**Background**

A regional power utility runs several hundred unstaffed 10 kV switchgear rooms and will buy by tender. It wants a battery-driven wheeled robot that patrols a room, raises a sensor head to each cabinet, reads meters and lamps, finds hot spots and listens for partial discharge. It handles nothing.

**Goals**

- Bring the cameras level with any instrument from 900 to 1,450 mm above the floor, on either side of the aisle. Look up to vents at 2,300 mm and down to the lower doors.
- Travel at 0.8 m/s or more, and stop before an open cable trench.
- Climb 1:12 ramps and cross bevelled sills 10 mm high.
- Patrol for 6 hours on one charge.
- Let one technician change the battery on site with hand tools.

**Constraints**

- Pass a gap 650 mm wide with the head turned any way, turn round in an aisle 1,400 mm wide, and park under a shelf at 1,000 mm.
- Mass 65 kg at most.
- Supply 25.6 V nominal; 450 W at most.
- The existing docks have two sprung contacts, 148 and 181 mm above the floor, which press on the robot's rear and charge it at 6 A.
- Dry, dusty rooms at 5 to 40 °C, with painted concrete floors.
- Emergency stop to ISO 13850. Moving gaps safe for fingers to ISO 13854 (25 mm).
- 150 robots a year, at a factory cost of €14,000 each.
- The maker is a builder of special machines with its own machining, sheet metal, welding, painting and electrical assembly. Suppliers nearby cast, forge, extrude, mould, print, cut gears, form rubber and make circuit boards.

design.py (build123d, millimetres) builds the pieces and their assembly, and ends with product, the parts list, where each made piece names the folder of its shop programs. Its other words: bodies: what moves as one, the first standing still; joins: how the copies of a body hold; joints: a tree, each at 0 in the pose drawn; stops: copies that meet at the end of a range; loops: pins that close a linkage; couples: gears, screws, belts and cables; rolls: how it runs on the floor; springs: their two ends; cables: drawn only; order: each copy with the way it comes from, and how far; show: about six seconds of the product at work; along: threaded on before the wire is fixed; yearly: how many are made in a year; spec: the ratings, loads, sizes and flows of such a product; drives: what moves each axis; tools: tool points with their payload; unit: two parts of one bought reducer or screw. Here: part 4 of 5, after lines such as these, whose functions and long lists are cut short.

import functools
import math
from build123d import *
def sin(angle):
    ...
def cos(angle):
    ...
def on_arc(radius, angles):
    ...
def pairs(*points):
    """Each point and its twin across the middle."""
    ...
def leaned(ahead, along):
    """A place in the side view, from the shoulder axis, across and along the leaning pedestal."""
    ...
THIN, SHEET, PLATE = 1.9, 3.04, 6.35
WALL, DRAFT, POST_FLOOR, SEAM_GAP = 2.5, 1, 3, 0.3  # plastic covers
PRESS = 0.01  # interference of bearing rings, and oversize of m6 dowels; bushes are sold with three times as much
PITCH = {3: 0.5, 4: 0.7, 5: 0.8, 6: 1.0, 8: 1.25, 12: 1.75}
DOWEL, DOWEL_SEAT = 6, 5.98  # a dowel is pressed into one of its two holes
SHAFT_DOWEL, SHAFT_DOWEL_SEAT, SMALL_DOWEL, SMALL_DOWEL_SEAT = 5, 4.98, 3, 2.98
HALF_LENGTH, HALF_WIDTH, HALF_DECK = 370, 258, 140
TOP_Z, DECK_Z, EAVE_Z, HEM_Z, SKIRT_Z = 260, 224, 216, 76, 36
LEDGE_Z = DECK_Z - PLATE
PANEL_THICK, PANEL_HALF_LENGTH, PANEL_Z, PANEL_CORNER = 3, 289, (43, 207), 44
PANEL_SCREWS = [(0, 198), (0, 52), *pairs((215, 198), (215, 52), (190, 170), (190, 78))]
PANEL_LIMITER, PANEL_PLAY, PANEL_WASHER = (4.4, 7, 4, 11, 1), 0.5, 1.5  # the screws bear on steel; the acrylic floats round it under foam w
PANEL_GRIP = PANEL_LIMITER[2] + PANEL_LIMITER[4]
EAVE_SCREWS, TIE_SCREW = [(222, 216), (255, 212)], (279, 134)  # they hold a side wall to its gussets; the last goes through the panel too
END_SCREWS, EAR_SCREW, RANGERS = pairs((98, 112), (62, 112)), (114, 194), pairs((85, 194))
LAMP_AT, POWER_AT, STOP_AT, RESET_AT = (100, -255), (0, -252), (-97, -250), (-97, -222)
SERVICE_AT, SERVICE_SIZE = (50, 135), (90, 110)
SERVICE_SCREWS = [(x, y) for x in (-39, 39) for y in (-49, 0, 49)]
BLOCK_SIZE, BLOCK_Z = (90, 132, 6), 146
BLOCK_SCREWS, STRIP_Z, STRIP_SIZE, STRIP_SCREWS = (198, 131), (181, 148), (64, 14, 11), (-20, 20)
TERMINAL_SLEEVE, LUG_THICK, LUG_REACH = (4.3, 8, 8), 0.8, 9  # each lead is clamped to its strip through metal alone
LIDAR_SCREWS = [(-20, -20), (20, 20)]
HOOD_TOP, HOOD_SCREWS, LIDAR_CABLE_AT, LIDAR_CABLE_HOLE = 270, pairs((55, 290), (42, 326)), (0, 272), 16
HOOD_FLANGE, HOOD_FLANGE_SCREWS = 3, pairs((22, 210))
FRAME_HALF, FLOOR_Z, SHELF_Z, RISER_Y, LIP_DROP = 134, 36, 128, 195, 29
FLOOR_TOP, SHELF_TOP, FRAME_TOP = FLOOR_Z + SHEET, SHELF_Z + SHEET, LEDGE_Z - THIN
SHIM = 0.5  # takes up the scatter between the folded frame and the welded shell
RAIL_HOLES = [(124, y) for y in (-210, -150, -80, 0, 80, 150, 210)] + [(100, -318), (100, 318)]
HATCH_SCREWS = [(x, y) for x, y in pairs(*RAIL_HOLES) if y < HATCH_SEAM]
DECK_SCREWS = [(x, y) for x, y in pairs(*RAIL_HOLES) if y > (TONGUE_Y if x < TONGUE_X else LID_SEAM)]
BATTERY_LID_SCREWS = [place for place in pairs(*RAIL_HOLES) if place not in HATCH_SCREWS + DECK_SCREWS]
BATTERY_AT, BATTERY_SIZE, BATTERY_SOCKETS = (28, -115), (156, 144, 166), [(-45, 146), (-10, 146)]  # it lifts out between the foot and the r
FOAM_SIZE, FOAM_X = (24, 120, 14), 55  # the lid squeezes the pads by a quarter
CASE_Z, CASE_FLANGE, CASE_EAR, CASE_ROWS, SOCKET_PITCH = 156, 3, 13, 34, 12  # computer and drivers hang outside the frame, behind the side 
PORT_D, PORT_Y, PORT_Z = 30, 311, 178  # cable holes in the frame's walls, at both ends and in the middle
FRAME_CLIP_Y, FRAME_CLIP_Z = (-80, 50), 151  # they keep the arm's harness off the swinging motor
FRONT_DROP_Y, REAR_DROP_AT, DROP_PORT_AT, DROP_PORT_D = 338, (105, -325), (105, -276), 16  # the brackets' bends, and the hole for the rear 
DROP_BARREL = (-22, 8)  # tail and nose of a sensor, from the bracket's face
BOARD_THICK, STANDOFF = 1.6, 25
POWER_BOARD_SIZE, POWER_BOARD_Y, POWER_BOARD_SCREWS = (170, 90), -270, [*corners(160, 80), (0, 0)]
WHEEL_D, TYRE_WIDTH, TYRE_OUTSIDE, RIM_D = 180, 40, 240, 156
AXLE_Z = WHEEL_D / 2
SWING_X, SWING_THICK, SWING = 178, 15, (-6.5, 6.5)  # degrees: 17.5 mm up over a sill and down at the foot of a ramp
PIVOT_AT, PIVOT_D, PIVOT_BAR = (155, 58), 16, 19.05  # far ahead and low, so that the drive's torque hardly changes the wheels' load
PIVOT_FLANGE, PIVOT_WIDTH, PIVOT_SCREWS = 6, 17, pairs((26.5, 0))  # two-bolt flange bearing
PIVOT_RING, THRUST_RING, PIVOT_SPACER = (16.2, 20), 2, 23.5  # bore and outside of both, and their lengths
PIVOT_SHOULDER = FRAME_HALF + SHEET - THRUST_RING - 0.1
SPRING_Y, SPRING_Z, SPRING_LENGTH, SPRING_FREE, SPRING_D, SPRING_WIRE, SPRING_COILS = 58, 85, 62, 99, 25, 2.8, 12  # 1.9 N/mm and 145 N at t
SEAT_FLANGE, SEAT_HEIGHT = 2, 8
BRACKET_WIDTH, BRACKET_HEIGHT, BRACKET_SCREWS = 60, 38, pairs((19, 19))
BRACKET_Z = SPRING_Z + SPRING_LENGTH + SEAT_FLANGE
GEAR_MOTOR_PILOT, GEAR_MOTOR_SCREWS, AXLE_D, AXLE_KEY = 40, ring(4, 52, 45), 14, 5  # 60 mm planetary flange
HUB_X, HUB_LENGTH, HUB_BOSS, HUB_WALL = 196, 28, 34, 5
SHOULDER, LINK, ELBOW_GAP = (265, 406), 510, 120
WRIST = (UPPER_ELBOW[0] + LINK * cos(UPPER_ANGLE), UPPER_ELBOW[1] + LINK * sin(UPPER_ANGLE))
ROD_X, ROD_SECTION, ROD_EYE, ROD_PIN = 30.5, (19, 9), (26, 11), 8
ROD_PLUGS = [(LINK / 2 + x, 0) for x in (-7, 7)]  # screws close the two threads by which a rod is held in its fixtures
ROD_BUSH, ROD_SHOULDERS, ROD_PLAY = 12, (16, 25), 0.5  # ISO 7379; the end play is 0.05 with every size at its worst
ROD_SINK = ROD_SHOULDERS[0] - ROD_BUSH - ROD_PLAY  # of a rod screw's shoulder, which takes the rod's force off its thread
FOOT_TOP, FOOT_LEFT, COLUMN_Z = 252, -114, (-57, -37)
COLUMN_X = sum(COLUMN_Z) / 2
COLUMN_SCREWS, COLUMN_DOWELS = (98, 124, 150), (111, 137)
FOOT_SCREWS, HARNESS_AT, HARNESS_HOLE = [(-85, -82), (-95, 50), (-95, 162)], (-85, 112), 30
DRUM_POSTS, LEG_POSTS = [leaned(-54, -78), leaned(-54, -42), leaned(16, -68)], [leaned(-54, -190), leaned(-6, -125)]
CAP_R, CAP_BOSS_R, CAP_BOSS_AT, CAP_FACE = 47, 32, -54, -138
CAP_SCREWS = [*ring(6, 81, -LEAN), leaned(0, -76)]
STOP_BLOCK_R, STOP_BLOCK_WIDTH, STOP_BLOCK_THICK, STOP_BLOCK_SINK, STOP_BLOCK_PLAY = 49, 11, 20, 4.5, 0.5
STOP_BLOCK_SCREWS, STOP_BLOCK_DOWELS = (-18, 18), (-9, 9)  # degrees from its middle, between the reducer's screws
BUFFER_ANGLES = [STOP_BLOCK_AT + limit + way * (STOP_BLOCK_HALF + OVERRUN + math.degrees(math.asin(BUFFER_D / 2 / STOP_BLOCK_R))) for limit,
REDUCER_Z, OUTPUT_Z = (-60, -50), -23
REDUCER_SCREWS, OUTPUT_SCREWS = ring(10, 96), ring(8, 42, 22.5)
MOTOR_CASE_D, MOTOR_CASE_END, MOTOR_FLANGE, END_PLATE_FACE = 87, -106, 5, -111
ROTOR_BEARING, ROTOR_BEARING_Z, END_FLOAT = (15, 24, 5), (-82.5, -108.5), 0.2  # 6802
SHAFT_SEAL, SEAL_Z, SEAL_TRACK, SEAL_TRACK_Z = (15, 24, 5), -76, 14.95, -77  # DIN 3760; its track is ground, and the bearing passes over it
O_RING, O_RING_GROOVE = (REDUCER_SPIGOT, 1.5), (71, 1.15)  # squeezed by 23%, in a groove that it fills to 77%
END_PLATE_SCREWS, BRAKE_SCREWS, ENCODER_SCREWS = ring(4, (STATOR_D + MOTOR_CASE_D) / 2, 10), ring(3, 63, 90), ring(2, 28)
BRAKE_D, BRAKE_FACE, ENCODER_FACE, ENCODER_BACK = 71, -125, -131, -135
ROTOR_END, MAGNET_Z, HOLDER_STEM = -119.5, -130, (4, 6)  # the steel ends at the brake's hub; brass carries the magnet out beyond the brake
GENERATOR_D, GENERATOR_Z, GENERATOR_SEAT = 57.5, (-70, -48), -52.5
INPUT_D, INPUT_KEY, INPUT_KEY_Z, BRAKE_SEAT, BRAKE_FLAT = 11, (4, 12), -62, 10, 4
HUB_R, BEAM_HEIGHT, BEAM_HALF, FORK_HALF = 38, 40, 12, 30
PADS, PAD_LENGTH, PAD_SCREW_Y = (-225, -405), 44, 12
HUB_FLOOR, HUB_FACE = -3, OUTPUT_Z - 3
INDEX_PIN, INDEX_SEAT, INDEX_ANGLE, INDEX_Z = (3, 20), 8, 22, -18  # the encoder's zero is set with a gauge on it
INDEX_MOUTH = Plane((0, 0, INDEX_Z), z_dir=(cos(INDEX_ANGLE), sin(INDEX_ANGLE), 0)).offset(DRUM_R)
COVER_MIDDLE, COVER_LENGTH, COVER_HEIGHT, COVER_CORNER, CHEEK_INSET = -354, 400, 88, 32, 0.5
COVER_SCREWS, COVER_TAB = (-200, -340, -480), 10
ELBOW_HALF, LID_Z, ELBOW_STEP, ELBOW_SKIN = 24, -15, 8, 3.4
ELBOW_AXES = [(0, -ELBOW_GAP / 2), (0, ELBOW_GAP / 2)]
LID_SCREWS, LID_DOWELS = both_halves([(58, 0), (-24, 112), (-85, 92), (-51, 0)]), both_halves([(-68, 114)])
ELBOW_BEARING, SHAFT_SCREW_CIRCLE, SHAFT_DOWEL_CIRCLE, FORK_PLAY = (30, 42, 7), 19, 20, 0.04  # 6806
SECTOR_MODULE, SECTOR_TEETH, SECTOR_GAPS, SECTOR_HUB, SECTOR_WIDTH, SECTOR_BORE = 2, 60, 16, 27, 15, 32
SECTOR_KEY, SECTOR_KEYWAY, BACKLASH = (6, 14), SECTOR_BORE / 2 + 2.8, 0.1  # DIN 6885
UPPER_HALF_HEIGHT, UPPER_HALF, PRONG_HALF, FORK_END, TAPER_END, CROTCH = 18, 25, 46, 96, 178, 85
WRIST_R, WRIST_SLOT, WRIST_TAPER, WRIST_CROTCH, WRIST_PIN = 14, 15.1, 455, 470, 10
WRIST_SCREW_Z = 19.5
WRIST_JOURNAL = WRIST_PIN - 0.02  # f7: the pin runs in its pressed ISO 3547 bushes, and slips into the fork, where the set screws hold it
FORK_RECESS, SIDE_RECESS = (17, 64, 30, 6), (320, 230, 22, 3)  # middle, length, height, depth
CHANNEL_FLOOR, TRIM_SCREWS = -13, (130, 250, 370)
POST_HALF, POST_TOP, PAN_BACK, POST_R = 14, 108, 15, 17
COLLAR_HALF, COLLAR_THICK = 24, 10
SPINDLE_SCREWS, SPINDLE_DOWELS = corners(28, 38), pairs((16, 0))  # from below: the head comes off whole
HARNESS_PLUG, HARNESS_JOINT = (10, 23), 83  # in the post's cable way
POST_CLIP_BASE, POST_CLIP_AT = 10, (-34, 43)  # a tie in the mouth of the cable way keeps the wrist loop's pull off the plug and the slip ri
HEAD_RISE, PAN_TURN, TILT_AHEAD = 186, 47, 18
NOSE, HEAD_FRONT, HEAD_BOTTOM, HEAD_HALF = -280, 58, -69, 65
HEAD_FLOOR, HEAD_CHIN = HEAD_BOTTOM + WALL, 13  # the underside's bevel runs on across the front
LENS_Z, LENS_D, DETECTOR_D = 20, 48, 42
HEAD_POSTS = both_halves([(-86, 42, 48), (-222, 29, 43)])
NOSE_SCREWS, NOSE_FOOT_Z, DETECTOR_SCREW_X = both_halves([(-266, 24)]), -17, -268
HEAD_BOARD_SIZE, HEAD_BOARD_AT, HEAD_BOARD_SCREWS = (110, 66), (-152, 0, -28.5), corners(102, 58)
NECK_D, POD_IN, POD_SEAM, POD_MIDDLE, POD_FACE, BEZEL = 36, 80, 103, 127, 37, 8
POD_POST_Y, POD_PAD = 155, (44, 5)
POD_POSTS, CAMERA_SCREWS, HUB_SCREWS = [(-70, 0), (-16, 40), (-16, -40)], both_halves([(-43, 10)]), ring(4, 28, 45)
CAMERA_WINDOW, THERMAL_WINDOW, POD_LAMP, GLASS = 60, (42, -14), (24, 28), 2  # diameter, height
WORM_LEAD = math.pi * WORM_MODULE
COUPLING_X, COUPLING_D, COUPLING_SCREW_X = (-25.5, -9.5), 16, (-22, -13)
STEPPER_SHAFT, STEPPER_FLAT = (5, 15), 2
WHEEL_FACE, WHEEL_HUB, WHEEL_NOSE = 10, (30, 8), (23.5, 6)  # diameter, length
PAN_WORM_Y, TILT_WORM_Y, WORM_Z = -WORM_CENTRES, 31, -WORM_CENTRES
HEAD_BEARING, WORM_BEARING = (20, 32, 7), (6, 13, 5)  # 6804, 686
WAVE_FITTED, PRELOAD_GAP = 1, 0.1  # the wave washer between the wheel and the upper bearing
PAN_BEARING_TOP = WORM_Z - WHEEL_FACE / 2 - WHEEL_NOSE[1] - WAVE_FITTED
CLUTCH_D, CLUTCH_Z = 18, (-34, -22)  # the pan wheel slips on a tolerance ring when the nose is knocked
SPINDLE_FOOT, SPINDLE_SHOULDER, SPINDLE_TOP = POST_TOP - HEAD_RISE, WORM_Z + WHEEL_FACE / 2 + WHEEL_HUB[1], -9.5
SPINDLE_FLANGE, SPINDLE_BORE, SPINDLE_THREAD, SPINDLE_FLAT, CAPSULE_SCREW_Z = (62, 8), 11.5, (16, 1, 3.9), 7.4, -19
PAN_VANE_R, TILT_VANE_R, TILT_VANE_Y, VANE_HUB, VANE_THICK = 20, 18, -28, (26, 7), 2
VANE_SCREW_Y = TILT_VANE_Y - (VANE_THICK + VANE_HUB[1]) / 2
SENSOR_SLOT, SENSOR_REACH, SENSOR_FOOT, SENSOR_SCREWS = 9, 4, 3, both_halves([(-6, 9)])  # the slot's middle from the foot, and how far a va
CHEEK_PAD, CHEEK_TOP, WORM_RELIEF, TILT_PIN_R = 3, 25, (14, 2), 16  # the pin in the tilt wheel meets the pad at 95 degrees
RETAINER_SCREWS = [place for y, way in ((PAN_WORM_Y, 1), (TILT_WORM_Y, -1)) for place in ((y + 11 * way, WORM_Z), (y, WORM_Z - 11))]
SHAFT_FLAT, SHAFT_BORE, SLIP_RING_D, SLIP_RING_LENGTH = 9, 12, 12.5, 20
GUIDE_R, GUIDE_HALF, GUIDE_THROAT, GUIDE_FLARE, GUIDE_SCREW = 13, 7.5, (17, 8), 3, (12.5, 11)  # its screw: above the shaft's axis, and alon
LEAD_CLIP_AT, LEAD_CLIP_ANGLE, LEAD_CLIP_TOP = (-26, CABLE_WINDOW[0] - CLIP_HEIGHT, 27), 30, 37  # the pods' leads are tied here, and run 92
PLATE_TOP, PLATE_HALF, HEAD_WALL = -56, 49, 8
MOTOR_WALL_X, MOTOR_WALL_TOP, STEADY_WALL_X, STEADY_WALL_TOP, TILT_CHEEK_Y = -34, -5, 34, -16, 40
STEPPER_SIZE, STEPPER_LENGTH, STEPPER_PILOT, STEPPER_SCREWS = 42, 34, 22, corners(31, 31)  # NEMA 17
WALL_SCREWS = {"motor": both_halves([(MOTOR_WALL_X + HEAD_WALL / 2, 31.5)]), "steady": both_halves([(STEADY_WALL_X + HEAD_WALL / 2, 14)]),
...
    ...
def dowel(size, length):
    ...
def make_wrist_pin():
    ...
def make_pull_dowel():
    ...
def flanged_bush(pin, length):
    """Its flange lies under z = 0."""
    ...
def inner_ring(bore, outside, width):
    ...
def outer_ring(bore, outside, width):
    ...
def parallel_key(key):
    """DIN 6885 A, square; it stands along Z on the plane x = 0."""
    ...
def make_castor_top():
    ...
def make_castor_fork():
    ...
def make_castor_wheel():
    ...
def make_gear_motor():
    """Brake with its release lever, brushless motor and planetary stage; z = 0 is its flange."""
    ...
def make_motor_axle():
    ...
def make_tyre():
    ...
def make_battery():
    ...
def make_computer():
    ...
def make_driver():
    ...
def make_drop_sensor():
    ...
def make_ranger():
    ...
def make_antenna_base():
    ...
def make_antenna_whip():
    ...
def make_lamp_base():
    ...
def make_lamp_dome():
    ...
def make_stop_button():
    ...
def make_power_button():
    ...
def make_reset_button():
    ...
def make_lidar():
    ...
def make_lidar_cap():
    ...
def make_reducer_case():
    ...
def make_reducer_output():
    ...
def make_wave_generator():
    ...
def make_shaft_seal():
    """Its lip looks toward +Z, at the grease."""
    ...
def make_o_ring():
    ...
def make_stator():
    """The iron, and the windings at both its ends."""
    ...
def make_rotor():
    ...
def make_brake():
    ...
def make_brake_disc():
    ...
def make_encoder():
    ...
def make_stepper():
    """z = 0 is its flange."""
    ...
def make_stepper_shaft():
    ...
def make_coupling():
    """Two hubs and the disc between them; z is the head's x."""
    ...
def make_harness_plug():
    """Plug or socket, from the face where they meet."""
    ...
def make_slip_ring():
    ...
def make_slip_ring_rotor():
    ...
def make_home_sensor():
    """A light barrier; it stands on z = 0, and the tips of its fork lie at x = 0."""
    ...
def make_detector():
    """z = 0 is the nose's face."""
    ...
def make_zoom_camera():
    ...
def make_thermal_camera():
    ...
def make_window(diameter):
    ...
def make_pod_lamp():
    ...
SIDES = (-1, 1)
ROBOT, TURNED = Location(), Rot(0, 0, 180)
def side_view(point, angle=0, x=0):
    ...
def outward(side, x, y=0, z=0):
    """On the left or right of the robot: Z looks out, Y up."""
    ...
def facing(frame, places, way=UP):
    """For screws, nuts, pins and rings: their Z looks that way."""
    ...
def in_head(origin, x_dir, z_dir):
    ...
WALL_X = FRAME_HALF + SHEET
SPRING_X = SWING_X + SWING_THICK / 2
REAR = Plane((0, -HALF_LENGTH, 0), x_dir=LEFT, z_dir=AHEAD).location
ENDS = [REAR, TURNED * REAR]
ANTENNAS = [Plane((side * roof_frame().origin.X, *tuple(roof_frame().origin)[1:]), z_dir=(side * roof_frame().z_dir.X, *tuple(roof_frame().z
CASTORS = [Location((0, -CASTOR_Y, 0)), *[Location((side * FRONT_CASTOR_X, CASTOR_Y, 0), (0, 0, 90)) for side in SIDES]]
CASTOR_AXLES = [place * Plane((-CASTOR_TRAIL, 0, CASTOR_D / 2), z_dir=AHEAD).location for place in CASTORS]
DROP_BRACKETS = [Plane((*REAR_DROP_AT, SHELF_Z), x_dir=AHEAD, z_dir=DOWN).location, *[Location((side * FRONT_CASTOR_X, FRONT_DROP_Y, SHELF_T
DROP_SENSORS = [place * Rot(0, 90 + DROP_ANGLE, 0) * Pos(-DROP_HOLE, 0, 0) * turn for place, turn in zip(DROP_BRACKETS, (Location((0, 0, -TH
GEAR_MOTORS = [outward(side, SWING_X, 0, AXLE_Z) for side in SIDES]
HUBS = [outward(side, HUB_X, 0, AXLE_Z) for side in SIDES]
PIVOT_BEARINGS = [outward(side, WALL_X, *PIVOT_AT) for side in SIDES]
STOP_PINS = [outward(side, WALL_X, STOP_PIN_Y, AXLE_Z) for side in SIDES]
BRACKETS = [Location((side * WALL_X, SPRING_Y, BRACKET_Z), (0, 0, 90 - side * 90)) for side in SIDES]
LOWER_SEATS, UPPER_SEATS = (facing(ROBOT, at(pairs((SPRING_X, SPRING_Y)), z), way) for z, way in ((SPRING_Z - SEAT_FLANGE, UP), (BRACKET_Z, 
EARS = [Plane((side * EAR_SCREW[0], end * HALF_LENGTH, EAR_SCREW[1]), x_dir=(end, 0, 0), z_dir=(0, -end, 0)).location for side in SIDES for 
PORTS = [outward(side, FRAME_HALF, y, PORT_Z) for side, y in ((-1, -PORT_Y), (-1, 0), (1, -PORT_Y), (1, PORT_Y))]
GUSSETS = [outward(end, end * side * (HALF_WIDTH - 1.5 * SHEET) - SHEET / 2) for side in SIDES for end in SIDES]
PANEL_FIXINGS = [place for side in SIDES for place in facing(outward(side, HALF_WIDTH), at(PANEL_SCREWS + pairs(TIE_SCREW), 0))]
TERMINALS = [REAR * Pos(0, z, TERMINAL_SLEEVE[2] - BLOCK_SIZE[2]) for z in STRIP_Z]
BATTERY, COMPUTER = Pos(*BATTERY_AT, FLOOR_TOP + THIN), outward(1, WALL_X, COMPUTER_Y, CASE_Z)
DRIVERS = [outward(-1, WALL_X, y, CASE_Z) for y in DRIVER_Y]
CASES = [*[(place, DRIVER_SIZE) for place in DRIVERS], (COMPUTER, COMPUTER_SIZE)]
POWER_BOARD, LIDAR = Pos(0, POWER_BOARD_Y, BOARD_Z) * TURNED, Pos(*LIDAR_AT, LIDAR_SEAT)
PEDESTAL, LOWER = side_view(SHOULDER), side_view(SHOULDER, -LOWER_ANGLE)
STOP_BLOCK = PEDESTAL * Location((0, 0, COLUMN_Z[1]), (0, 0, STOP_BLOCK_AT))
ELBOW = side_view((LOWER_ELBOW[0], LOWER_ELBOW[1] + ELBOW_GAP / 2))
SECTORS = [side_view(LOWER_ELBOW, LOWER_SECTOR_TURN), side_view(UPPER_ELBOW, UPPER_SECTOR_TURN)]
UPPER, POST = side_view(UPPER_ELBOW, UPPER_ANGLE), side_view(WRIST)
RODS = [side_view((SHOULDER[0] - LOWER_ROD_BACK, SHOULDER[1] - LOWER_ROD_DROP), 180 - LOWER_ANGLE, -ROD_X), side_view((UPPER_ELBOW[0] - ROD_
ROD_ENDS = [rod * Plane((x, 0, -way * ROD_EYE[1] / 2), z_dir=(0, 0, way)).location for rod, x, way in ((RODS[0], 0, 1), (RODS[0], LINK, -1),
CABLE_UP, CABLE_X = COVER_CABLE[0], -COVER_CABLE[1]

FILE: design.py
CLIPS = [PEDESTAL * Plane((*leaned(-38, -68), COLUMN_Z[0]), x_dir=(*leaned(0, 1), 0), z_dir=DOWN).location,
         *[LOWER * Plane((COVER_MIDDLE + x, CABLE_UP, -FORK_HALF - PLATE), x_dir=RIGHT, z_dir=DOWN).location for x in (174, -124)],
         UPPER * Plane((SIDE_RECESS[0] - 10, CHANNEL_FLOOR, 0), x_dir=RIGHT, z_dir=AHEAD).location,
         *[outward(1, -FRAME_HALF, y, FRAME_CLIP_Z) for y in FRAME_CLIP_Y]]
POST_CLIP = POST * Pos(*POST_CLIP_AT, -HARNESS_PLUG[0] / 2)
ELBOW_BEARINGS = facing(ELBOW, [*at(ELBOW_AXES, -LID_Z), *at(ELBOW_AXES, LID_Z - ELBOW_BEARING[2])])

HEAD = Location((0, WRIST[0] - PAN_BACK, WRIST[1] + HEAD_RISE), (0, 0, 90 - PAN_TURN))
SPINDLE = HEAD * Rot(0, 0, PAN_TURN + 180)
STEPPERS = [in_head((MOTOR_WALL_X, y, z), AHEAD, RIGHT) for y, z in WORM_AXES]
WORMS = [in_head((0, PAN_WORM_Y, WORM_Z), AHEAD, RIGHT), in_head((0, TILT_WORM_Y, WORM_Z), UP, RIGHT) * Rot(0, 0, -360 * TILT_AHEAD / WORM_LEAD)]
WORM_WHEELS = [HEAD * Location((0, 0, WORM_Z), (0, 0, 225)), in_head((TILT_AHEAD, TILT_WORM_Y, 0), LEFT, BACK)]
TILT_CHEEKS = [in_head((TILT_AHEAD, side * TILT_CHEEK_Y, 0), (-side, 0, 0), (0, side, 0)) for side in (1, -1)]
POD_HUBS = [in_head((TILT_AHEAD, 0, 0), LEFT, way) for way in (AHEAD, BACK)]
PODS = [HEAD * Pos(TILT_AHEAD, 0, 0) * Rot(turn, 0, 0) for turn in (0, 180)]
HEAD_BEARINGS = [*[HEAD * Pos(0, 0, z) for z in (PAN_BEARING_TOP - HEAD_BEARING[2], HEAD_FLOOR)], *[cheek * Pos(0, 0, PLATE_HALF - TILT_CHEEK_Y - HEAD_BEARING[2]) for cheek in TILT_CHEEKS]]
HOME_SENSORS = [in_head((SENSOR_REACH - PAN_VANE_R, 0, MOTOR_WALL_TOP), RIGHT, DOWN), in_head((TILT_AHEAD, CHEEK_PAD - TILT_CHEEK_Y, TILT_VANE_R - SENSOR_REACH), DOWN, AHEAD)]
HEAD_BOARD = HEAD * Pos(HEAD_BOARD_AT)
LEAD_CLIP = in_head(LEAD_CLIP_AT, (cos(LEAD_CLIP_ANGLE), 0, sin(LEAD_CLIP_ANGLE)), AHEAD)

if __name__ == "__main__":
    cap, button, tapping, clinch = map(functools.cache, (cap_screw, button_screw, tapping_screw, clinch_nut))
    frame_wall, stop_pin, swing_arm, bracket, spring, wheel_hub = make_frame_wall(), make_stop_pin(), make_swing_arm(), make_spring_bracket(), make_wheel_spring(), make_wheel_hub()
    gusset, side_wall, side_panel, inner_wall, strip, lower_cheek = make_gusset(), make_side_wall(), make_side_panel(), make_inner_wall(), make_contact_strip(), make_lower_cheek()
    parallel_rod, elbow_shaft, sector, tilt_cheek, worm, worm_wheel = make_parallel_rod(), make_elbow_shaft(), make_gear_sector(), make_tilt_cheek(), make_worm(), make_worm_wheel()
    pod_hub, pod_shell, driver, stepper, spring_seat, sensor_bracket = make_pod_hub(), make_pod_shell(), make_driver(), make_stepper(), make_spring_seat(), make_sensor_bracket()
    assembly = Compound(children=[
        Location((0, 0, FLOOR_Z)) * make_frame_floor(),  # Frame floor-1
        *[outward(-side, -WALL_X) * frame_wall for side in SIDES],  # Frame wall
        *[place * clinch(5) for side in SIDES for place in facing(ROBOT, [(side * x, y, FRAME_TOP - SHEET) for x, y in RAIL_HOLES], DOWN)],  # Rail nut
        *[place * clinch(5) for frame in BRACKETS for place in facing(frame, [(-SHEET, y, z) for y, z in BRACKET_SCREWS], LEFT)],  # Bracket nut
        *[place * clinch(5) for frame in PIVOT_BEARINGS for place in facing(frame, at(PIVOT_SCREWS, -SHEET), DOWN)],  # Pivot nut
        *[place * clinch(4) for frame, size in CASES for place in facing(frame, at(case_screws(size), -SHEET), DOWN)],  # Case nut
        *[place * clinch(4) for end in ENDS for place in facing(end, at(END_SCREWS, THIN + SHIM + SHEET))],  # End nut
        *[place * Pos(0, 0, THIN + SHIM + SHEET) * clinch(4) for place in EARS],  # Ear nut
        *[place * grommet(PORT_D, SHEET) for place in PORTS],  # Wall grommet
        *[place * make_castor_top() for place in CASTORS],  # Castor top
        *[place * make_castor_fork() for place in CASTORS],  # Castor fork
        *[place * make_castor_wheel() for place in CASTOR_AXLES],  # Castor wheel
        *[place * Pos(0, 0, SHELF_TOP) * lock_nut(12, 18, 10.8, 14.4) for place in CASTORS],  # Castor nut
        *[place * sensor_bracket for place in DROP_BRACKETS],  # Sensor bracket
        *[place * make_drop_sensor() for place in DROP_SENSORS],  # Drop sensor
        *[place * Pos(0, 0, z) * nut(12, 18, 6) for z in (-THIN - 6, 0) for place in DROP_SENSORS],  # Drop sensor nut
        Pos(*DROP_PORT_AT, SHELF_Z) * grommet(DROP_PORT_D, SHEET),  # Shelf grommet-1
        Plane((0, *PIVOT_AT), x_dir=UP, z_dir=RIGHT).location * make_pivot_pin(),  # Pivot pin-1
        outward(-1, PIVOT_SHOULDER, *PIVOT_AT) * sleeve(*PIVOT_RING, THRUST_RING),  # Thrust ring-1
        outward(-1, SWING_X - PIVOT_SPACER, *PIVOT_AT) * sleeve(*PIVOT_RING, PIVOT_SPACER),  # Pivot spacer-1
        *[place * make_pivot_bearing() for place in PIVOT_BEARINGS],  # Pivot bearing
        *[place * cap(5, 12) for frame in PIVOT_BEARINGS for place in facing(frame, at(PIVOT_SCREWS, PIVOT_FLANGE))],  # Pivot screw
        *[place * stop_pin for place in STOP_PINS],  # Stop pin
        *[place * cap(8, 16) for pin in STOP_PINS for place in facing(pin, [(0, 0, -SHEET)], DOWN)],  # Pin screw
        *[side_view((0, AXLE_Z), 0, side * SPRING_X - SWING_THICK / 2) * swing_arm for side in SIDES],  # Swing arm
        *[Pos(side * SPRING_X, PIVOT_AT[0], PIVOT_AT[1] - 16) * dowel(DOWEL, 32) for side in SIDES],  # Cross pin
        *[place * make_gear_motor() for place in GEAR_MOTORS],  # Wheel motor
        *[place * make_motor_axle() for place in GEAR_MOTORS],  # Wheel axle
        *[place * cap(5, 25) for motor in GEAR_MOTORS for place in facing(motor, at(GEAR_MOTOR_SCREWS, SWING_THICK))],  # Wheel motor screw
        *[place * spring_seat for place in LOWER_SEATS + UPPER_SEATS],  # Spring seat
        *[place * Pos(0, 0, SEAT_HEIGHT) * cap(6, 20) for place in LOWER_SEATS],  # Lower spring guide
        *[Pos(side * SPRING_X, SPRING_Y, SPRING_Z) * spring for side in SIDES],  # Wheel spring
        *[place * bracket for place in BRACKETS],  # Spring bracket
        *[place * Pos(0, 0, SEAT_HEIGHT) * cap(6, 20) for place in UPPER_SEATS],  # Upper spring guide
        *[Pos(side * SPRING_X, SPRING_Y, BRACKET_Z + SHEET) * lock_nut(6, 10, 5.2, 7) for side in SIDES],  # Guide nut
        *[place * cap(5, 10) for frame in BRACKETS for place in facing(frame, [(SHEET, y, z) for y, z in BRACKET_SCREWS], RIGHT)],  # Bracket screw
        *[place * wheel_hub for place in HUBS],  # Wheel hub
        *[outward(side, TYRE_OUTSIDE - TYRE_WIDTH, 0, AXLE_Z) * make_tyre() for side in SIDES],  # Tyre
        *[place * Pos(0, 0, HUB_LENGTH) * sleeve(6.4, 17, 3) for place in HUBS],  # Wheel washer
        *[place * Pos(0, 0, HUB_LENGTH + 3) * cap(6, 16) for place in HUBS],  # Wheel screw
        BATTERY * make_battery(),  # Battery-1
        *[Pos(BATTERY_AT[0] + side * FOAM_X, BATTERY_AT[1], LEDGE_Z - FOAM_SIZE[2]) * make_foam_pad() for side in SIDES],  # Foam pad
        BATTERY * Pos(0, 0, -THIN) * make_tray(),  # Tray-1
        COMPUTER * make_computer(),  # Computer-1
        DRIVERS[0] * driver,  # Wheel driver-1
        DRIVERS[1] * driver,  # Lift driver-1
        *[place * button(4, 10) for frame, size in CASES for place in facing(frame, at(case_screws(size), CASE_FLANGE))],  # Case screw
        *[place * sleeve(3, 4.2, STANDOFF) for place in facing(POWER_BOARD, at(POWER_BOARD_SCREWS, -STANDOFF))],  # Standoff
        POWER_BOARD * make_power_board(),  # Power board-1
        *[place * cap(3, 8) for place in facing(POWER_BOARD, at(POWER_BOARD_SCREWS, BOARD_THICK))],  # Power board screw

        Location((0, 0, TOP_Z - THIN), (0, 0, 180)) * make_left_housing(),  # Left housing-1
        Location((0, 0, TOP_Z - THIN)) * make_right_housing(),  # Right housing-1
        *[outward(side, HALF_WIDTH - SHEET) * side_wall for side in SIDES],  # Side wall
        *[place * gusset for place in GUSSETS],  # Gusset
        *[place * clinch(4) for side in SIDES for end in SIDES for place in facing(ROBOT, [(side * (HALF_WIDTH - 2 * SHEET), end * y, z) for y, z in (*EAVE_SCREWS, TIE_SCREW)], (-side, 0, 0))],  # Gusset nut
        *[place * button(4, 14) for side in SIDES for place in facing(outward(side, HALF_WIDTH), at(pairs(*EAVE_SCREWS), 0) + at(pairs(TIE_SCREW), PANEL_GRIP))],  # Side screw
        *[Location((side * HALF_DECK, 0, FRAME_TOP), (0, 0, side * 90)) * inner_wall for side in SIDES],  # Inner wall
        ENDS[0] * make_rear_wall(),  # Rear wall-1
        ENDS[1] * make_front_wall(),  # Front wall-1
        *[place * clinch(4) for side in SIDES for place in facing(outward(side, HALF_WIDTH), at(PANEL_SCREWS, -SHEET), DOWN)],  # Wall nut
        *[place * Pos(0, 0, THIN) * make_shim() for place in [end * Pos(x, z) for end in ENDS for x, z in END_SCREWS] + EARS],  # End shim
        *[place * button(4, 10) for end in ENDS for place in facing(end, at(END_SCREWS, 0), DOWN)],  # End screw
        *[place * button(4, 10) for ear in EARS for place in facing(ear, [(0, 0, 0)], DOWN)],  # Ear screw
        *[outward(side, HALF_WIDTH) * side_panel for side in SIDES],  # Side panel
        *[place * sleeve(PANEL_LIMITER[1], PANEL_LIMITER[3], PANEL_WASHER, PANEL_THICK) for place in PANEL_FIXINGS],  # Panel washer
        *[place * limiter(*PANEL_LIMITER) for place in PANEL_FIXINGS],  # Panel limiter
        *[place * button(4, 12) for side in SIDES for place in facing(outward(side, HALF_WIDTH), at(PANEL_SCREWS, PANEL_GRIP))],  # Panel screw
        REAR * Location((0, BLOCK_Z, 0), (0, 180, 0)) * make_contact_block(),  # Contact block-1
        *[REAR * Location((0, z, -BLOCK_SIZE[2]), (-90, 0, 0)) * strip for z in STRIP_Z],  # Contact strip
        *[REAR * Pos(x, z, 0) * cap(4, 12) for z in STRIP_Z for x in STRIP_SCREWS],  # Strip screw
        *[place * sleeve(*TERMINAL_SLEEVE, -TERMINAL_SLEEVE[2]) for place in TERMINALS],  # Terminal sleeve
        *[place * make_ring_lug() for place in TERMINALS],  # Ring lug
        *[place * Pos(0, 0, LUG_THICK) * sleeve(4.3, 9, 0.5) for place in TERMINALS],  # Terminal washer
        *[place * Pos(0, 0, LUG_THICK + 0.5) * cap(4, 16) for place in TERMINALS],  # Terminal screw
        *[REAR * Pos(0, z, -BLOCK_SIZE[2]) * sleeve(8.4, 11, BLOCK_SIZE[2]) for z in BLOCK_SCREWS],  # Block sleeve
        *[place * button(8, 20) for place in facing(REAR, [(0, z, -BLOCK_SIZE[2]) for z in BLOCK_SCREWS], DOWN)],  # Block screw
        *[REAR * Pos(0, z, THIN) * lock_nut(8, 13, 6.8, 9.2) for z in BLOCK_SCREWS],  # Block nut
        *[place * make_ranger() for end in ENDS for place in facing(end, at(RANGERS, 0), DOWN)],  # Ranger
        *[place * nut(12, 18, 6) for end in ENDS for place in facing(end, at(RANGERS, THIN))],  # Ranger nut
        *[place * make_antenna_base() for place in ANTENNAS],  # Antenna base
        *[place * make_antenna_whip() for place in ANTENNAS],  # Antenna whip
        *[place * Pos(0, 0, -THIN - 6) * nut(12, 18, 6) for place in ANTENNAS],  # Antenna nut
        Location((0, 0, LEDGE_Z)) * make_deck_plate(),  # Deck plate-1
        Location((*HARNESS_AT, LEDGE_Z)) * grommet(HARNESS_HOLE),  # Harness grommet-1
        Location((*LIDAR_CABLE_AT, LEDGE_Z)) * grommet(LIDAR_CABLE_HOLE),  # Lidar grommet-1
        *[place * button(5, 16) for place in facing(ROBOT, at(DECK_SCREWS, DECK_Z))],  # Deck screw
        Location((0, 0, LEDGE_Z)) * make_battery_lid(),  # Battery lid-1
        *[place * button(5, 16) for place in facing(ROBOT, at(BATTERY_LID_SCREWS, DECK_Z))],  # Battery lid screw
        Location((0, 0, LEDGE_Z)) * make_hatch(),  # Hatch-1
        *[place * button(5, 16) for place in facing(ROBOT, at(HATCH_SCREWS, DECK_Z))],  # Hatch screw
        Location((*LAMP_AT, DECK_Z)) * make_lamp_base(),  # Lamp base-1
        Location((*LAMP_AT, DECK_Z)) * make_lamp_dome(),  # Lamp dome-1
        Location((*POWER_AT, DECK_Z)) * make_power_button(),  # Power button-1
        Location((*STOP_AT, DECK_Z)) * make_stop_button(),  # Stop button-1
        Location((*RESET_AT, DECK_Z)) * make_reset_button(),  # Reset button-1
        Location((*RESET_AT, LEDGE_Z - 6)) * nut(12, 18, 6),  # Reset nut-1
        *[place * panel_nut() for place in facing(ROBOT, at((LAMP_AT, POWER_AT, STOP_AT), LEDGE_Z), DOWN)],  # Panel nut
        Location((*SERVICE_AT, DECK_Z)) * make_service_cover(),  # Service cover-1
        *[place * button(3, 8) for place in facing(Pos(*SERVICE_AT), at(SERVICE_SCREWS, DECK_Z + THIN))],  # Service screw
        Location() * make_lidar_hood(),  # Lidar hood-1
        *[place * tapping(16) for place in facing(ROBOT, at(HOOD_SCREWS, LEDGE_Z), DOWN)],  # Hood screw
        *[place * cap(4, 10) for place in facing(ROBOT, at(HOOD_FLANGE_SCREWS, DECK_Z + HOOD_FLANGE))],  # Hood flange screw
        LIDAR * make_lidar(),  # Lidar-1
        LIDAR * make_lidar_cap(),  # Lidar cap-1
        *[place * cap(3, 8) for place in facing(LIDAR, at(LIDAR_SCREWS, -4), DOWN)],  # Lidar screw

        Location((0, 0, DECK_Z)) * make_foot(),  # Foot-1
        *[place * cap(8, 20) for place in facing(ROBOT, at(FOOT_SCREWS, LEDGE_Z), DOWN)],  # Foot screw
        PEDESTAL * make_column(),  # Column-1
        *[Pos(COLUMN_X, y, FOOT_TOP - 13) * dowel(DOWEL, 24) for y in COLUMN_DOWELS],  # Column dowel
        *[place * cap(8, 50) for place in facing(ROBOT, [(COLUMN_X, y, LEDGE_Z) for y in COLUMN_SCREWS], DOWN)],  # Column screw
        STOP_BLOCK * make_stop_block(),  # Stop block-1
        *[place * cap(4, 25) for place in facing(STOP_BLOCK, at(stop_block_holes(STOP_BLOCK_SCREWS), STOP_BLOCK_THICK - STOP_BLOCK_SINK))],  # Stop block screw
        *[place * dowel(SHAFT_DOWEL, 24) for place in facing(STOP_BLOCK, at(stop_block_holes(STOP_BLOCK_DOWELS), -10))],  # Stop block dowel
        PEDESTAL * make_reducer_case(),  # Circular spline-1
        LOWER * make_reducer_output(),  # Flexspline-1
        PEDESTAL * make_wave_generator(),  # Wave generator-1
        *[place * cap(5, 25) for place in facing(PEDESTAL, at(REDUCER_SCREWS, REDUCER_Z[0] - MOTOR_FLANGE), DOWN)],  # Reducer screw
        PEDESTAL * make_motor_housing(),  # Motor housing-1
        PEDESTAL * Pos(0, 0, REDUCER_Z[0] - O_RING_GROOVE[1] / 2) * make_o_ring(),  # Reducer O-ring-1
        PEDESTAL * Pos(0, 0, SEAL_Z) * make_shaft_seal(),  # Shaft seal-1
        PEDESTAL * make_stator(),  # Lift stator-1
        PEDESTAL * make_rotor(),  # Lift rotor-1
        PEDESTAL * make_rotor_shaft(),  # Rotor shaft-1
        PEDESTAL * Pos(INPUT_D / 2 - 2.5, 0, INPUT_KEY_Z) * parallel_key(INPUT_KEY),  # Input key-1
        PEDESTAL * sleeve(4.3, 15, 1.5, GENERATOR_SEAT),  # Input washer-1
        PEDESTAL * Pos(0, 0, GENERATOR_SEAT + 1.5) * cap(4, 8),  # Input screw-1
        *[PEDESTAL * Pos(0, 0, z) * inner_ring(*ROTOR_BEARING) for z in ROTOR_BEARING_Z],  # Rotor inner ring
        *[PEDESTAL * Pos(0, 0, z) * outer_ring(*ROTOR_BEARING) for z in ROTOR_BEARING_Z],  # Rotor outer ring
        PEDESTAL * make_end_plate(),  # End plate-1
        *[place * cap(3, 12) for place in facing(PEDESTAL, at(END_PLATE_SCREWS, END_PLATE_FACE), DOWN)],  # End plate screw
        PEDESTAL * make_brake(),  # Brake-1
        PEDESTAL * make_brake_disc(),  # Brake disc-1
        *[place * cap(3, 20) for place in facing(PEDESTAL, at(BRAKE_SCREWS, BRAKE_FACE), DOWN)],  # Brake screw
        PEDESTAL * make_magnet_holder(),  # Magnet holder-1
        PEDESTAL * Pos(0, 0, MAGNET_Z) * round_body((0, 0), (6, 0), (6, 2.5), (0, 2.5)),  # Encoder magnet-1
        PEDESTAL * make_encoder(),  # Encoder-1
        *[place * cap(3, 10) for place in facing(PEDESTAL, at(ENCODER_SCREWS, ENCODER_FACE), DOWN)],  # Encoder screw
        PEDESTAL * make_leg_cover(),  # Leg cover-1
        PEDESTAL * make_drum_cover(),  # Drum cover-1
        *[place * tapping(13) for place in facing(PEDESTAL, at(LEG_POSTS + DRUM_POSTS, COLUMN_Z[0] + 4))],  # Pedestal screw
        PEDESTAL * make_drum_cap(),  # Drum cap-1
        *[place * tapping(13) for place in facing(PEDESTAL, at(CAP_SCREWS, CAP_FACE + 2), DOWN)],  # Drum cap screw

        LOWER * make_lower_beam(),  # Lower beam-1
        *[place * make_buffer() for place in facing(LOWER, at(on_arc(STOP_BLOCK_R, BUFFER_ANGLES), HUB_FACE))],  # Buffer
        LOWER * INDEX_MOUTH.location * Pos(0, 0, -INDEX_SEAT) * dowel(*INDEX_PIN),  # Index pin-1
        *[place * cap(8, 30) for place in facing(LOWER, at(OUTPUT_SCREWS, HUB_FLOOR))],  # Output screw
        *[LOWER * Pos(0, 0, z) * lower_cheek for z in (-FORK_HALF - PLATE, FORK_HALF)],  # Lower cheek
        *[place * cap(6, 16) for side in SIDES for place in facing(LOWER, [(x, y * PAD_SCREW_Y, side * (FORK_HALF + PLATE)) for x in PADS for y in SIDES], (0, 0, side))],  # Cheek screw
        *[place * dowel(DOWEL, 16) for side in SIDES for place in facing(LOWER, [(x, 0, side * (FORK_HALF - 10)) for x in PADS], (0, 0, side))],  # Cheek dowel
        *[place * dowel(SHAFT_DOWEL, 16) for side in SIDES for place in facing(SECTORS[0], at(shaft_dowels(0, 0), side * (FORK_HALF - 10)), (0, 0, side))],  # Shaft dowel
        *[place * cap(5, 16) for side in SIDES for place in facing(SECTORS[0], at(shaft_screws(0, 0), side * (FORK_HALF + PLATE)), (0, 0, side))],  # Lower shaft screw
        LOWER * make_left_cover(),  # Left cover-1
        LOWER * make_right_cover(),  # Right cover-1
        *[place * button(3, 8) for side in SIDES for place in facing(LOWER, [(x, -COVER_HEIGHT / 2 - 0.5, side * (FORK_HALF + PLATE / 2)) for x in COVER_SCREWS], BACK)],  # Cover screw
        *[place * parallel_rod for place in RODS],  # Parallel rod
        *[place * flanged_bush(ROD_PIN, ROD_BUSH) for place in ROD_ENDS],  # Rod bush
        *[place * button(3, 6) for rod in RODS for place in facing(rod, at(ROD_PLUGS, -ROD_SECTION[1] / 2), DOWN)],  # Rod plug
        *[ROD_ENDS[k] * Pos(0, 0, -1 - ROD_SINK) * shoulder_screw(ROD_PIN, ROD_SHOULDERS[0], 6, 11, 13, 5.5) for k in (0, 2, 3)],  # Rod screw

        ROD_ENDS[1] * Pos(0, 0, -1 - ROD_SINK - ELBOW_HALF - LID_Z) * shoulder_screw(ROD_PIN, ROD_SHOULDERS[1], 6, 11, 13, 5.5),  # Long rod screw-1
        ELBOW * make_elbow_housing(),  # Elbow housing-1
        ELBOW * make_elbow_lid(),  # Elbow lid-1
        *[place * cap(4, 12) for place in facing(ELBOW, at(LID_SCREWS, 4.5 - ELBOW_HALF), DOWN)],  # Lid screw
        *[place * dowel(DOWEL, 16) for place in facing(ELBOW, at(LID_DOWELS, LID_Z - 8))],  # Lid dowel
        ELBOW * make_elbow_cover(),  # Elbow cover-1
        *[place * button(3, 8) for mouth, way in elbow_cover_screws(0) for place in facing(ELBOW, [mouth], -Vector(way))],  # Elbow cover screw
        *[place * elbow_shaft for place in SECTORS],  # Elbow shaft
        *[place * sector for place in SECTORS],  # Gear sector
        *[place * Pos(SECTOR_BORE / 2 - 3.5, 0, -0.5) * parallel_key(SECTOR_KEY) for place in SECTORS],  # Sector key
        *[place * inner_ring(*ELBOW_BEARING) for place in ELBOW_BEARINGS],  # Elbow inner ring
        *[place * outer_ring(*ELBOW_BEARING) for place in ELBOW_BEARINGS],  # Elbow outer ring
        UPPER * make_upper_link(),  # Upper link-1
        *[place * cap(5, 20) for side in SIDES for place in facing(SECTORS[1], at(shaft_screws(0, 0), side * (PRONG_HALF - FORK_RECESS[3])), (0, 0, side))],  # Upper shaft screw
        *[place * make_pull_dowel() for side in SIDES for place in facing(SECTORS[1], at(shaft_dowels(0, 0), side * (FORK_HALF - 10)), (0, 0, side))],  # Fork dowel
        UPPER * make_upper_trim(),  # Upper trim-1
        *[place * tapping(16) for place in facing(UPPER, [(x, -UPPER_HALF_HEIGHT, 0) for x in TRIM_SCREWS], BACK)],  # Trim screw
        POST * make_post(),  # Post-1
        *[place * flanged_bush(WRIST_PIN, 12) for side in SIDES for place in facing(POST, [(0, 0, side * POST_HALF)], (0, 0, -side))],  # Wrist bush
        POST * make_wrist_pin(),  # Wrist pin-1
        *[place * set_screw(4, 8) for place in facing(UPPER, [(LINK + WRIST_JOURNAL / 2 + 8, 0, side * WRIST_SCREW_Z) for side in SIDES], RIGHT)],  # Wrist set screw
        *[place * make_cable_clip() for place in CLIPS],  # Cable clip
        POST_CLIP * make_cable_clip(base=POST_CLIP_BASE),  # Post clip-1
        *[place * make_harness_plug() for place in facing(POST, [(-PAN_BACK, HARNESS_JOINT, 0)], BACK)],  # Harness socket
        *[place * make_harness_plug() for place in facing(POST, [(-PAN_BACK, HARNESS_JOINT, 0)], AHEAD)],  # Harness plug

        SPINDLE * make_pan_spindle(),  # Pan spindle-1
        *[place * cap(4, 16) for place in facing(SPINDLE, at(SPINDLE_SCREWS, SPINDLE_FOOT - COLLAR_THICK), DOWN)],  # Spindle screw
        *[place * dowel(SMALL_DOWEL, 10) for place in facing(SPINDLE, at(SPINDLE_DOWELS, SPINDLE_FOOT - 6))],  # Spindle dowel
        SPINDLE * sleeve(20.2, 23.5, WAVE_FITTED, PAN_BEARING_TOP),  # Wave washer-1
        SPINDLE * Pos(0, 0, SPINDLE_SHOULDER) * make_pan_vane(),  # Pan vane-1
        SPINDLE * Pos(0, 0, SPINDLE_SHOULDER + THIN) * nut(SPINDLE_THREAD[0], 19, 3),  # Spindle nut-1
        *[place * set_screw(3, 3) for place in facing(SPINDLE, [(SLIP_RING_D / 2 + 3, 0, CAPSULE_SCREW_Z)], RIGHT)],  # Capsule screw
        HEAD * Pos(0, 0, SPINDLE_TOP) * make_slip_ring(),  # Slip ring-1
        HEAD * Pos(0, 0, SPINDLE_TOP) * make_slip_ring_rotor(),  # Slip ring rotor-1
        HEAD * Pos(0, 0, MOTOR_WALL_TOP) * make_slip_ring_arm(),  # Slip ring arm-1
        *[place * cap(3, 8) for place in facing(HEAD, at(ARM_SCREWS, MOTOR_WALL_TOP + SHEET))],  # Slip ring arm screw
        HEAD * Pos(0, 0, HEAD_FLOOR + HEAD_BEARING[2]) * make_pan_spacer(),  # Pan spacer-1
        SPINDLE * Pos(0, 0, HEAD_FLOOR + HEAD_BEARING[2]) * make_inner_spacer(),  # Inner spacer-1
        HEAD * sleeve(CLUTCH_D - 2 * PRESS, HEAD_BEARING[0] + 2 * PRESS, CLUTCH_Z[1] - CLUTCH_Z[0], CLUTCH_Z[0]),  # Tolerance ring-1
        HEAD * make_head_plate(),  # Head plate-1
        in_head((MOTOR_WALL_X, 0, 0), AHEAD, RIGHT) * make_motor_wall(),  # Motor wall-1
        in_head((STEADY_WALL_X, 0, 0), AHEAD, RIGHT) * make_steady_wall(),  # Steady wall-1
        *[place * tilt_cheek for place in TILT_CHEEKS],  # Tilt cheek
        *[place * cap(3, 12) for screws in WALL_SCREWS.values() for place in facing(HEAD, at(screws, HEAD_FLOOR + 4.5), DOWN)],  # Wall screw
        *[place * dowel(SMALL_DOWEL, 10) for dowels in WALL_DOWELS.values() for place in facing(HEAD, at(dowels, PLATE_TOP - 6))],  # Wall dowel
        *[place * inner_ring(*HEAD_BEARING) for place in HEAD_BEARINGS],  # Head inner ring
        *[place * outer_ring(*HEAD_BEARING) for place in HEAD_BEARINGS],  # Head outer ring
        *[place * stepper for place in STEPPERS],  # Stepper
        *[place * Pos(0, 0, MOTOR_WALL_X) * make_stepper_shaft() for place in WORMS],  # Stepper shaft
        *[place * cap(3, 12) for motor in STEPPERS for place in facing(motor, at(STEPPER_SCREWS, HEAD_WALL))],  # Stepper screw
        *[place * worm for place in WORMS],  # Worm
        *[place * make_coupling() for place in WORMS],  # Coupling
        *[place * set_screw(3, 4) for frame in WORMS for place in facing(frame, [(STEPPER_FLAT + 4, 0, x) for x in COUPLING_SCREW_X], RIGHT)],  # Worm set screw
        *[place * Pos(0, 0, STEADY_WALL_X) * inner_ring(*WORM_BEARING) for place in WORMS],  # Worm inner ring
        *[place * Pos(0, 0, STEADY_WALL_X) * outer_ring(*WORM_BEARING) for place in WORMS],  # Worm outer ring
        *[place * Pos(0, 0, STEADY_WALL_X + WORM_BEARING[2]) * sleeve(*SMALL_WASHER) for place in WORMS],  # Worm washer
        *[place * Pos(0, 0, STEADY_WALL_X + WORM_BEARING[2] + 0.5) * cap(3, 6) for place in WORMS],  # Worm screw
        in_head((STEADY_WALL_X - SHEET, 0, 0), AHEAD, RIGHT) * make_worm_retainer(),  # Worm retainer-1
        *[place * cap(3, 10) for place in facing(HEAD, [(STEADY_WALL_X - SHEET, y, z) for y, z in RETAINER_SCREWS], LEFT)],  # Retainer screw
        *[place * worm_wheel for place in WORM_WHEELS],  # Worm wheel
        *[place * set_screw(4, 6) for place in facing(WORM_WHEELS[1], [(SHAFT_FLAT + 6, 0, (WHEEL_FACE + WHEEL_HUB[1]) / 2)], RIGHT)],  # Wheel set screw
        WORM_WHEELS[1] * Pos(0, TILT_PIN_R, -WHEEL_FACE / 2 - 3.6) * dowel(SMALL_DOWEL, 8),  # Tilt stop pin-1
        POD_HUBS[0] * make_tilt_vane(),  # Tilt vane-1
        *[place * set_screw(3, 4) for place in facing(POD_HUBS[0], [(SHAFT_FLAT + 4, 0, VANE_SCREW_Y)], RIGHT)],  # Vane set screw
        *[place * make_home_sensor() for place in HOME_SENSORS],  # Home sensor
        *[place * sleeve(*SMALL_WASHER) for sensor in HOME_SENSORS for place in facing(sensor, at(SENSOR_SCREWS, SENSOR_FOOT))],  # Sensor washer
        *[place * button(3, 8) for sensor in HOME_SENSORS for place in facing(sensor, at(SENSOR_SCREWS, SENSOR_FOOT + SMALL_WASHER[2]))],  # Sensor screw
        POD_HUBS[0] * make_cross_shaft(),  # Cross shaft-1
        POD_HUBS[0] * make_lead_guide(),  # Lead guide-1
        *[place * button(3, 6) for place in facing(POD_HUBS[0], [(0, *GUIDE_SCREW)], AHEAD)],  # Lead guide screw
        LEAD_CLIP * make_cable_clip(6.6),  # Lead clip-1
        HEAD * make_head_shell(),  # Head shell-1
        *[place * limiter(*SHELL_LIMITER) for place in facing(HEAD, at(SHELL_SCREWS, HEAD_FLOOR), DOWN)],  # Shell limiter
        *[place * button(3, 10) for place in facing(HEAD, at(SHELL_SCREWS, HEAD_BOTTOM - SHELL_LIMITER[4]), DOWN)],  # Shell screw
        HEAD_BOARD * make_head_board(),  # Head board-1
        *[place * tapping(9.5) for place in facing(HEAD_BOARD, at(HEAD_BOARD_SCREWS, BOARD_THICK))],  # Head board screw
        HEAD * make_nose_plate(),  # Nose plate-1
        *[place * tapping(13) for place in facing(HEAD, at(NOSE_SCREWS, NOSE_FOOT_Z - POST_FLOOR), DOWN)],  # Nose screw
        in_head((NOSE, 0, LENS_Z), UP, LEFT) * make_detector(),  # Detector-1
        HEAD * Pos(DETECTOR_SCREW_X, 0, LENS_Z + DETECTOR_D / 2 + 3) * button(3, 8),  # Detector screw-1
        HEAD * make_head_cover(),  # Head cover-1
        *[place * tapping(13) for place in facing(HEAD, lowered(HEAD_POSTS, POST_FLOOR), DOWN)],  # Head cover screw
        *[place * pod_hub for place in POD_HUBS],  # Pod hub
        *[place * set_screw(5, 8) for frame in POD_HUBS for place in facing(frame, [(SHAFT_FLAT + 8, 0, HUB_SCREW_Y)], RIGHT)],  # Hub set screw
        *[place * cap(3, 10) for frame in POD_HUBS for place in facing(frame, at(HUB_SCREWS, POD_IN + POD_PAD[1]))],  # Hub screw
        PODS[0] * make_camera_pod(),  # Camera pod-1
        PODS[1] * make_thermal_pod(),  # Thermal pod-1
        PODS[0] * make_zoom_camera(),  # Zoom camera-1
        PODS[1] * make_thermal_camera(),  # Thermal camera-1
        *[place * cap(3, 8) for pod in PODS for place in facing(pod, [(x, POD_SEAM - POST_FLOOR, z) for x, z in CAMERA_SCREWS], BACK)],  # Camera screw
        *[place * make_window(CAMERA_WINDOW) for place in facing(PODS[0], [(POD_FACE - GLASS, POD_MIDDLE, 0)], RIGHT)],  # Camera window
        *[place * make_window(THERMAL_WINDOW[0]) for place in facing(PODS[1], [(POD_FACE - GLASS, POD_MIDDLE, -THERMAL_WINDOW[1])], RIGHT)],  # Thermal window
        *[place * make_pod_lamp() for place in facing(PODS[1], [(POD_FACE - GLASS, POD_MIDDLE, -POD_LAMP[1])], RIGHT)],  # Pod lamp
        *[place * pod_shell for place in PODS],  # Pod shell
        *[place * tapping(13) for pod in PODS for place in facing(pod, [(x, POD_POST_Y - POST_FLOOR, z) for x, z in POD_POSTS], BACK)],  # Pod screw
    ])


# The product

ALUMINIUM, SHEET_ALUMINIUM, STEEL, SHAFT_STEEL = "aluminium 6061-T6", "aluminium 5052-H32", "mild steel S235", "steel C45"
BLACK, YELLOW, ANODISED = "#2a2a2d paint", "#f5c710 paint", "#19191b anodised"
MADE = {
    (STEEL, BLACK): ["Frame floor", "Frame wall", "Tray", "Sensor bracket"],
    (STEEL, "zinc steel"): ["Spring bracket", "Worm retainer", "Slip ring arm", "Pan vane"],
    (SHAFT_STEEL, "blackened steel"): ["Pivot pin", "Stop pin", "Rotor shaft", "Elbow shaft", "Pan spindle", "Cross shaft", "Worm"],
    ("alloy steel 42CrMo4", "blackened steel"): ["Gear sector"],
    ("spring steel", "zinc steel"): ["Wheel spring"],
    (SHEET_ALUMINIUM, BLACK): ["Left housing", "Right housing", "Side wall", "Inner wall", "Rear wall", "Front wall", "Deck plate", "Battery lid", "Hatch", "Service cover", "Gusset"],
    (ALUMINIUM, ANODISED): ["Foot", "Column", "Stop block", "Lower beam", "Lower cheek", "Parallel rod", "Elbow housing", "Elbow lid", "Upper link", "Post", "Pod hub"],
    (ALUMINIUM, "aluminium"): ["Swing arm", "Wheel hub", "Motor housing", "End plate", "Head plate", "Motor wall", "Steady wall", "Tilt cheek", "Pan spacer", "Inner spacer", "Spring seat", "Tilt vane"],
    ("phosphor bronze", "bronze"): ["Worm wheel"],
    ("brass C360", "nickel"): ["Contact strip"],
    ("brass C360", "brass"): ["Magnet holder"],
    ("acetal (POM)", "black plastic"): ["Contact block"],
    ("acrylic", "#30353b plastic"): ["Side panel"],
    ("PA12", BLACK): ["Lidar hood", "Leg cover", "Drum cap", "Camera pod", "Thermal pod"],
    ("PA12", "#6c6c70 paint"): ["Nose plate"],
    ("PA12", YELLOW): ["Drum cover", "Left cover", "Right cover", "Elbow cover", "Upper trim"],
    ("ABS", BLACK): ["Head shell"],
    ("ABS", YELLOW): ["Head cover", "Pod shell"],
    ("FR4", "green plastic"): ["Power board", "Head board"],
    ("PA12", "white plastic"): ["Lead guide"],
}
# Medium thread locker goes only on machine screws that join metal to metal and have no lock nut: it cracks acrylic, ABS and PC.
# All that pass through plastic, bear on it or go into it, and the side screws, go in dry and are bought with a polyamide locking patch (DIN 267-28).
# Their torques: on a limiter M3 0.5 and M4 1 N m; on or in plastic M3 0.2, M4 0.4 and M5 1 N m. The two terminal screws go in dry, on spring washers.
# The worms, the elbow's gears and the bushes of wrist and rods go in with a PAO grease, NLGI 2, that spares bronze and ABS.
STANDARD = {
    "ISO4762 M3x6": ["Worm screw"], "ISO4762 M3x8": ["Power board screw", "Lidar screw", "Camera screw", "Slip ring arm screw"], "ISO4762 M3x10": ["Encoder screw", "Hub screw", "Retainer screw"],
    "ISO4762 M3x12": ["End plate screw", "Wall screw", "Stepper screw"], "ISO4762 M3x20": ["Brake screw"], "ISO4762 M4x8": ["Input screw"], "ISO4762 M4x10": ["Hood flange screw"],
    "ISO4762 M4x12": ["Strip screw", "Lid screw"], "ISO4762 M4x16": ["Spindle screw", "Terminal screw"], "ISO4762 M4x25": ["Stop block screw"], "ISO4762 M5x10": ["Bracket screw"], "ISO4762 M5x12": ["Pivot screw"],
    "ISO4762 M5x16": ["Lower shaft screw"], "ISO4762 M5x20": ["Upper shaft screw"], "ISO4762 M5x25": ["Wheel motor screw", "Reducer screw"],
    "ISO4762 M6x16": ["Wheel screw", "Cheek screw"], "ISO4762 M6x20": ["Lower spring guide", "Upper spring guide"],
    "ISO4762 M8x16": ["Pin screw"], "ISO4762 M8x20": ["Foot screw"], "ISO4762 M8x30": ["Output screw"], "ISO4762 M8x50": ["Column screw"],
    "ISO7380 M3x6": ["Rod plug", "Lead guide screw"], "ISO7380 M3x8": ["Service screw", "Cover screw", "Elbow cover screw", "Detector screw", "Sensor screw"], "ISO7380 M3x10": ["Shell screw"],
    "ISO7380 M4x10": ["End screw", "Ear screw", "Case screw"], "ISO7380 M4x12": ["Panel screw"], "ISO7380 M4x14": ["Side screw"],
    "ISO7380 M5x16": ["Deck screw", "Battery lid screw", "Hatch screw"],
    "TAPPING 2.9x9.5": ["Head board screw"], "TAPPING 2.9x13": ["Pedestal screw", "Drum cap screw", "Nose screw", "Head cover screw", "Pod screw"], "TAPPING 2.9x16": ["Hood screw", "Trim screw"],
    "ISO4026 M3x3": ["Capsule screw"], "ISO4026 M3x4": ["Worm set screw", "Vane set screw"], "ISO4026 M4x6": ["Wheel set screw"], "ISO4026 M4x8": ["Wrist set screw"], "ISO4026 M5x8": ["Hub set screw"],
    "ISO7040 M6": ["Guide nut"], "ISO7040 M8": ["Block nut"], "ISO7040 M12": ["Castor nut"], "ISO4035 M12x1": ["Ranger nut", "Antenna nut", "Drop sensor nut", "Reset nut"],
    "CLINCH M4": ["Case nut", "End nut", "Ear nut", "Wall nut", "Gusset nut"], "CLINCH M5": ["Rail nut", "Bracket nut", "Pivot nut"], "ISO7089 M3": ["Worm washer", "Sensor washer"], "DIN137 M4": ["Terminal washer"],
    "ISO2338 3x8": ["Tilt stop pin"], "ISO2338 3x10": ["Spindle dowel", "Wall dowel"], "ISO2338 3x20": ["Index pin"], "ISO2338 5x16": ["Shaft dowel"], "ISO2338 5x24": ["Stop block dowel"],
    "ISO2338 6x16": ["Cheek dowel", "Lid dowel"], "ISO2338 6x24": ["Column dowel"], "ISO2338 6x32": ["Cross pin"],
    "STANDOFF M3x25": ["Standoff"], "MAGNET 6x2.5": ["Encoder magnet"], "ORING 67x1.5": ["Reducer O-ring"],
    "BEARING 6804": ["Head inner ring", "Head outer ring"], "BEARING 686": ["Worm inner ring", "Worm outer ring"],
}


def threads(size, places, depth, way=DOWN, male=False, pitch=None):
    return [{"male": male, "d": size, "pitch": pitch or PITCH[size], "from": list(place), "to": list(Vector(place) + Vector(way) * depth)} for place in places]


def unit(name, **parts):
    """The parts of one bought unit, each with its material, finish, grams and threads."""
    return {part.replace("_", " "): {"bought": name, **dict(zip(("material", "finish", "grams", "threads"), data))} for part, data in parts.items()}


BOUGHT = {
    **unit("swivel castor 100 x 32, M12 stem, 80 kg", Castor_top=("steel", "zinc steel", 150, threads(12, [(0, 0, SHELF_Z + 20)], 20, male=True)),
           Castor_fork=("steel", "zinc steel", 240), Castor_wheel=("PA6", "#e4e4e0 plastic", 170)),
    **unit("brushless planetary gear motor 24 V 100 W, 20:1, with encoder, and brake with latching hand release", Wheel_motor=("steel", "black paint", 1900, threads(5, at(GEAR_MOTOR_SCREWS, 0), 12)),
           Wheel_axle=("steel", "steel", 120, threads(6, [(0, 0, HUB_X - SWING_X + HUB_LENGTH - 1)], 16))),
    **unit("polyurethane tyre ring 180 x 40, bore 156", Tyre=("TPU", "#e4e4e0 plastic", 300)),
    **unit("self-aligning two-bolt flange plain bearing, bore 16", Pivot_bearing=("PA6", "black plastic", 20)),
    **unit("thrust ring 16.2 x 20 x 2", Thrust_ring=("steel", "zinc steel", 1.7)),
    **unit("spacer sleeve 16.2 x 20 x 23.5", Pivot_spacer=("steel", "zinc steel", 20)),
    **unit("heavy washer M6, DIN 7349", Wheel_washer=("steel", "zinc steel", 4)),
    **unit("spacer sleeve 8.4 x 11 x 6", Block_sleeve=("steel", "zinc steel", 2)),
    **unit("headed compression limiter 4.4 x 7 x 4, head 11 x 1", Panel_limiter=("steel", "blackened steel", 1.4)),
    **unit("headed compression limiter 3.2 x 5 x 2.5, head 8 x 0.5", Shell_limiter=("steel", "blackened steel", 0.4)),
    **unit("EPDM foam washer 7 x 11 x 1.5", Panel_washer=("foam", "black rubber", 0.02)),
    **unit("brass spacer sleeve 4.3 x 8 x 8, nickel plated", Terminal_sleeve=("brass", "nickel", 2.4)),
    **unit("right-angle ring lug M4 for 1.5 mm2, tinned", Ring_lug=("copper", "nickel", 1.5)),
    **unit("lithium iron phosphate battery 25.6 V 30 Ah, whose protection board reports charge, current and temperature by CAN", Battery=("ABS", "#24406e plastic", 6800)),
    **unit("fanless computer 12 V 30 W with radio, Ethernet, CAN and isolated 12 to 30 V inputs", Computer=("aluminium", "aluminium", 1300)),
    **unit("two-axis brushless driver 24 V 2 x 10 A with CAN, settable supply current limit, and safe torque off that also drops its brake outputs", Wheel_driver=("aluminium", "black paint", 280)),
    **unit("servo driver 24 V 20 A with CAN, settable supply current limit, and safe torque off that also drops its brake output", Lift_driver=("aluminium", "black paint", 280)),
    **unit("ultrasonic ranger M12, 12 V", Ranger=("brass", "nickel", 15, threads(12, [(0, 0, 0)], 22, male=True, pitch=1))),
    **unit("time-of-flight laser distance switch M12, class 1, 12 V, 10 ms, with teach-in", Drop_sensor=("brass", "nickel", 16, threads(12, [(0, 0, DROP_BARREL[1])], DROP_BARREL[1] - DROP_BARREL[0], male=True, pitch=1))),
    **unit("whip antenna 2.4 GHz, M12 foot", Antenna_base=("brass", "nickel", 35, threads(12, [(0, 0, 0)], 14, male=True, pitch=1)), Antenna_whip=("steel", "black plastic", 25)),
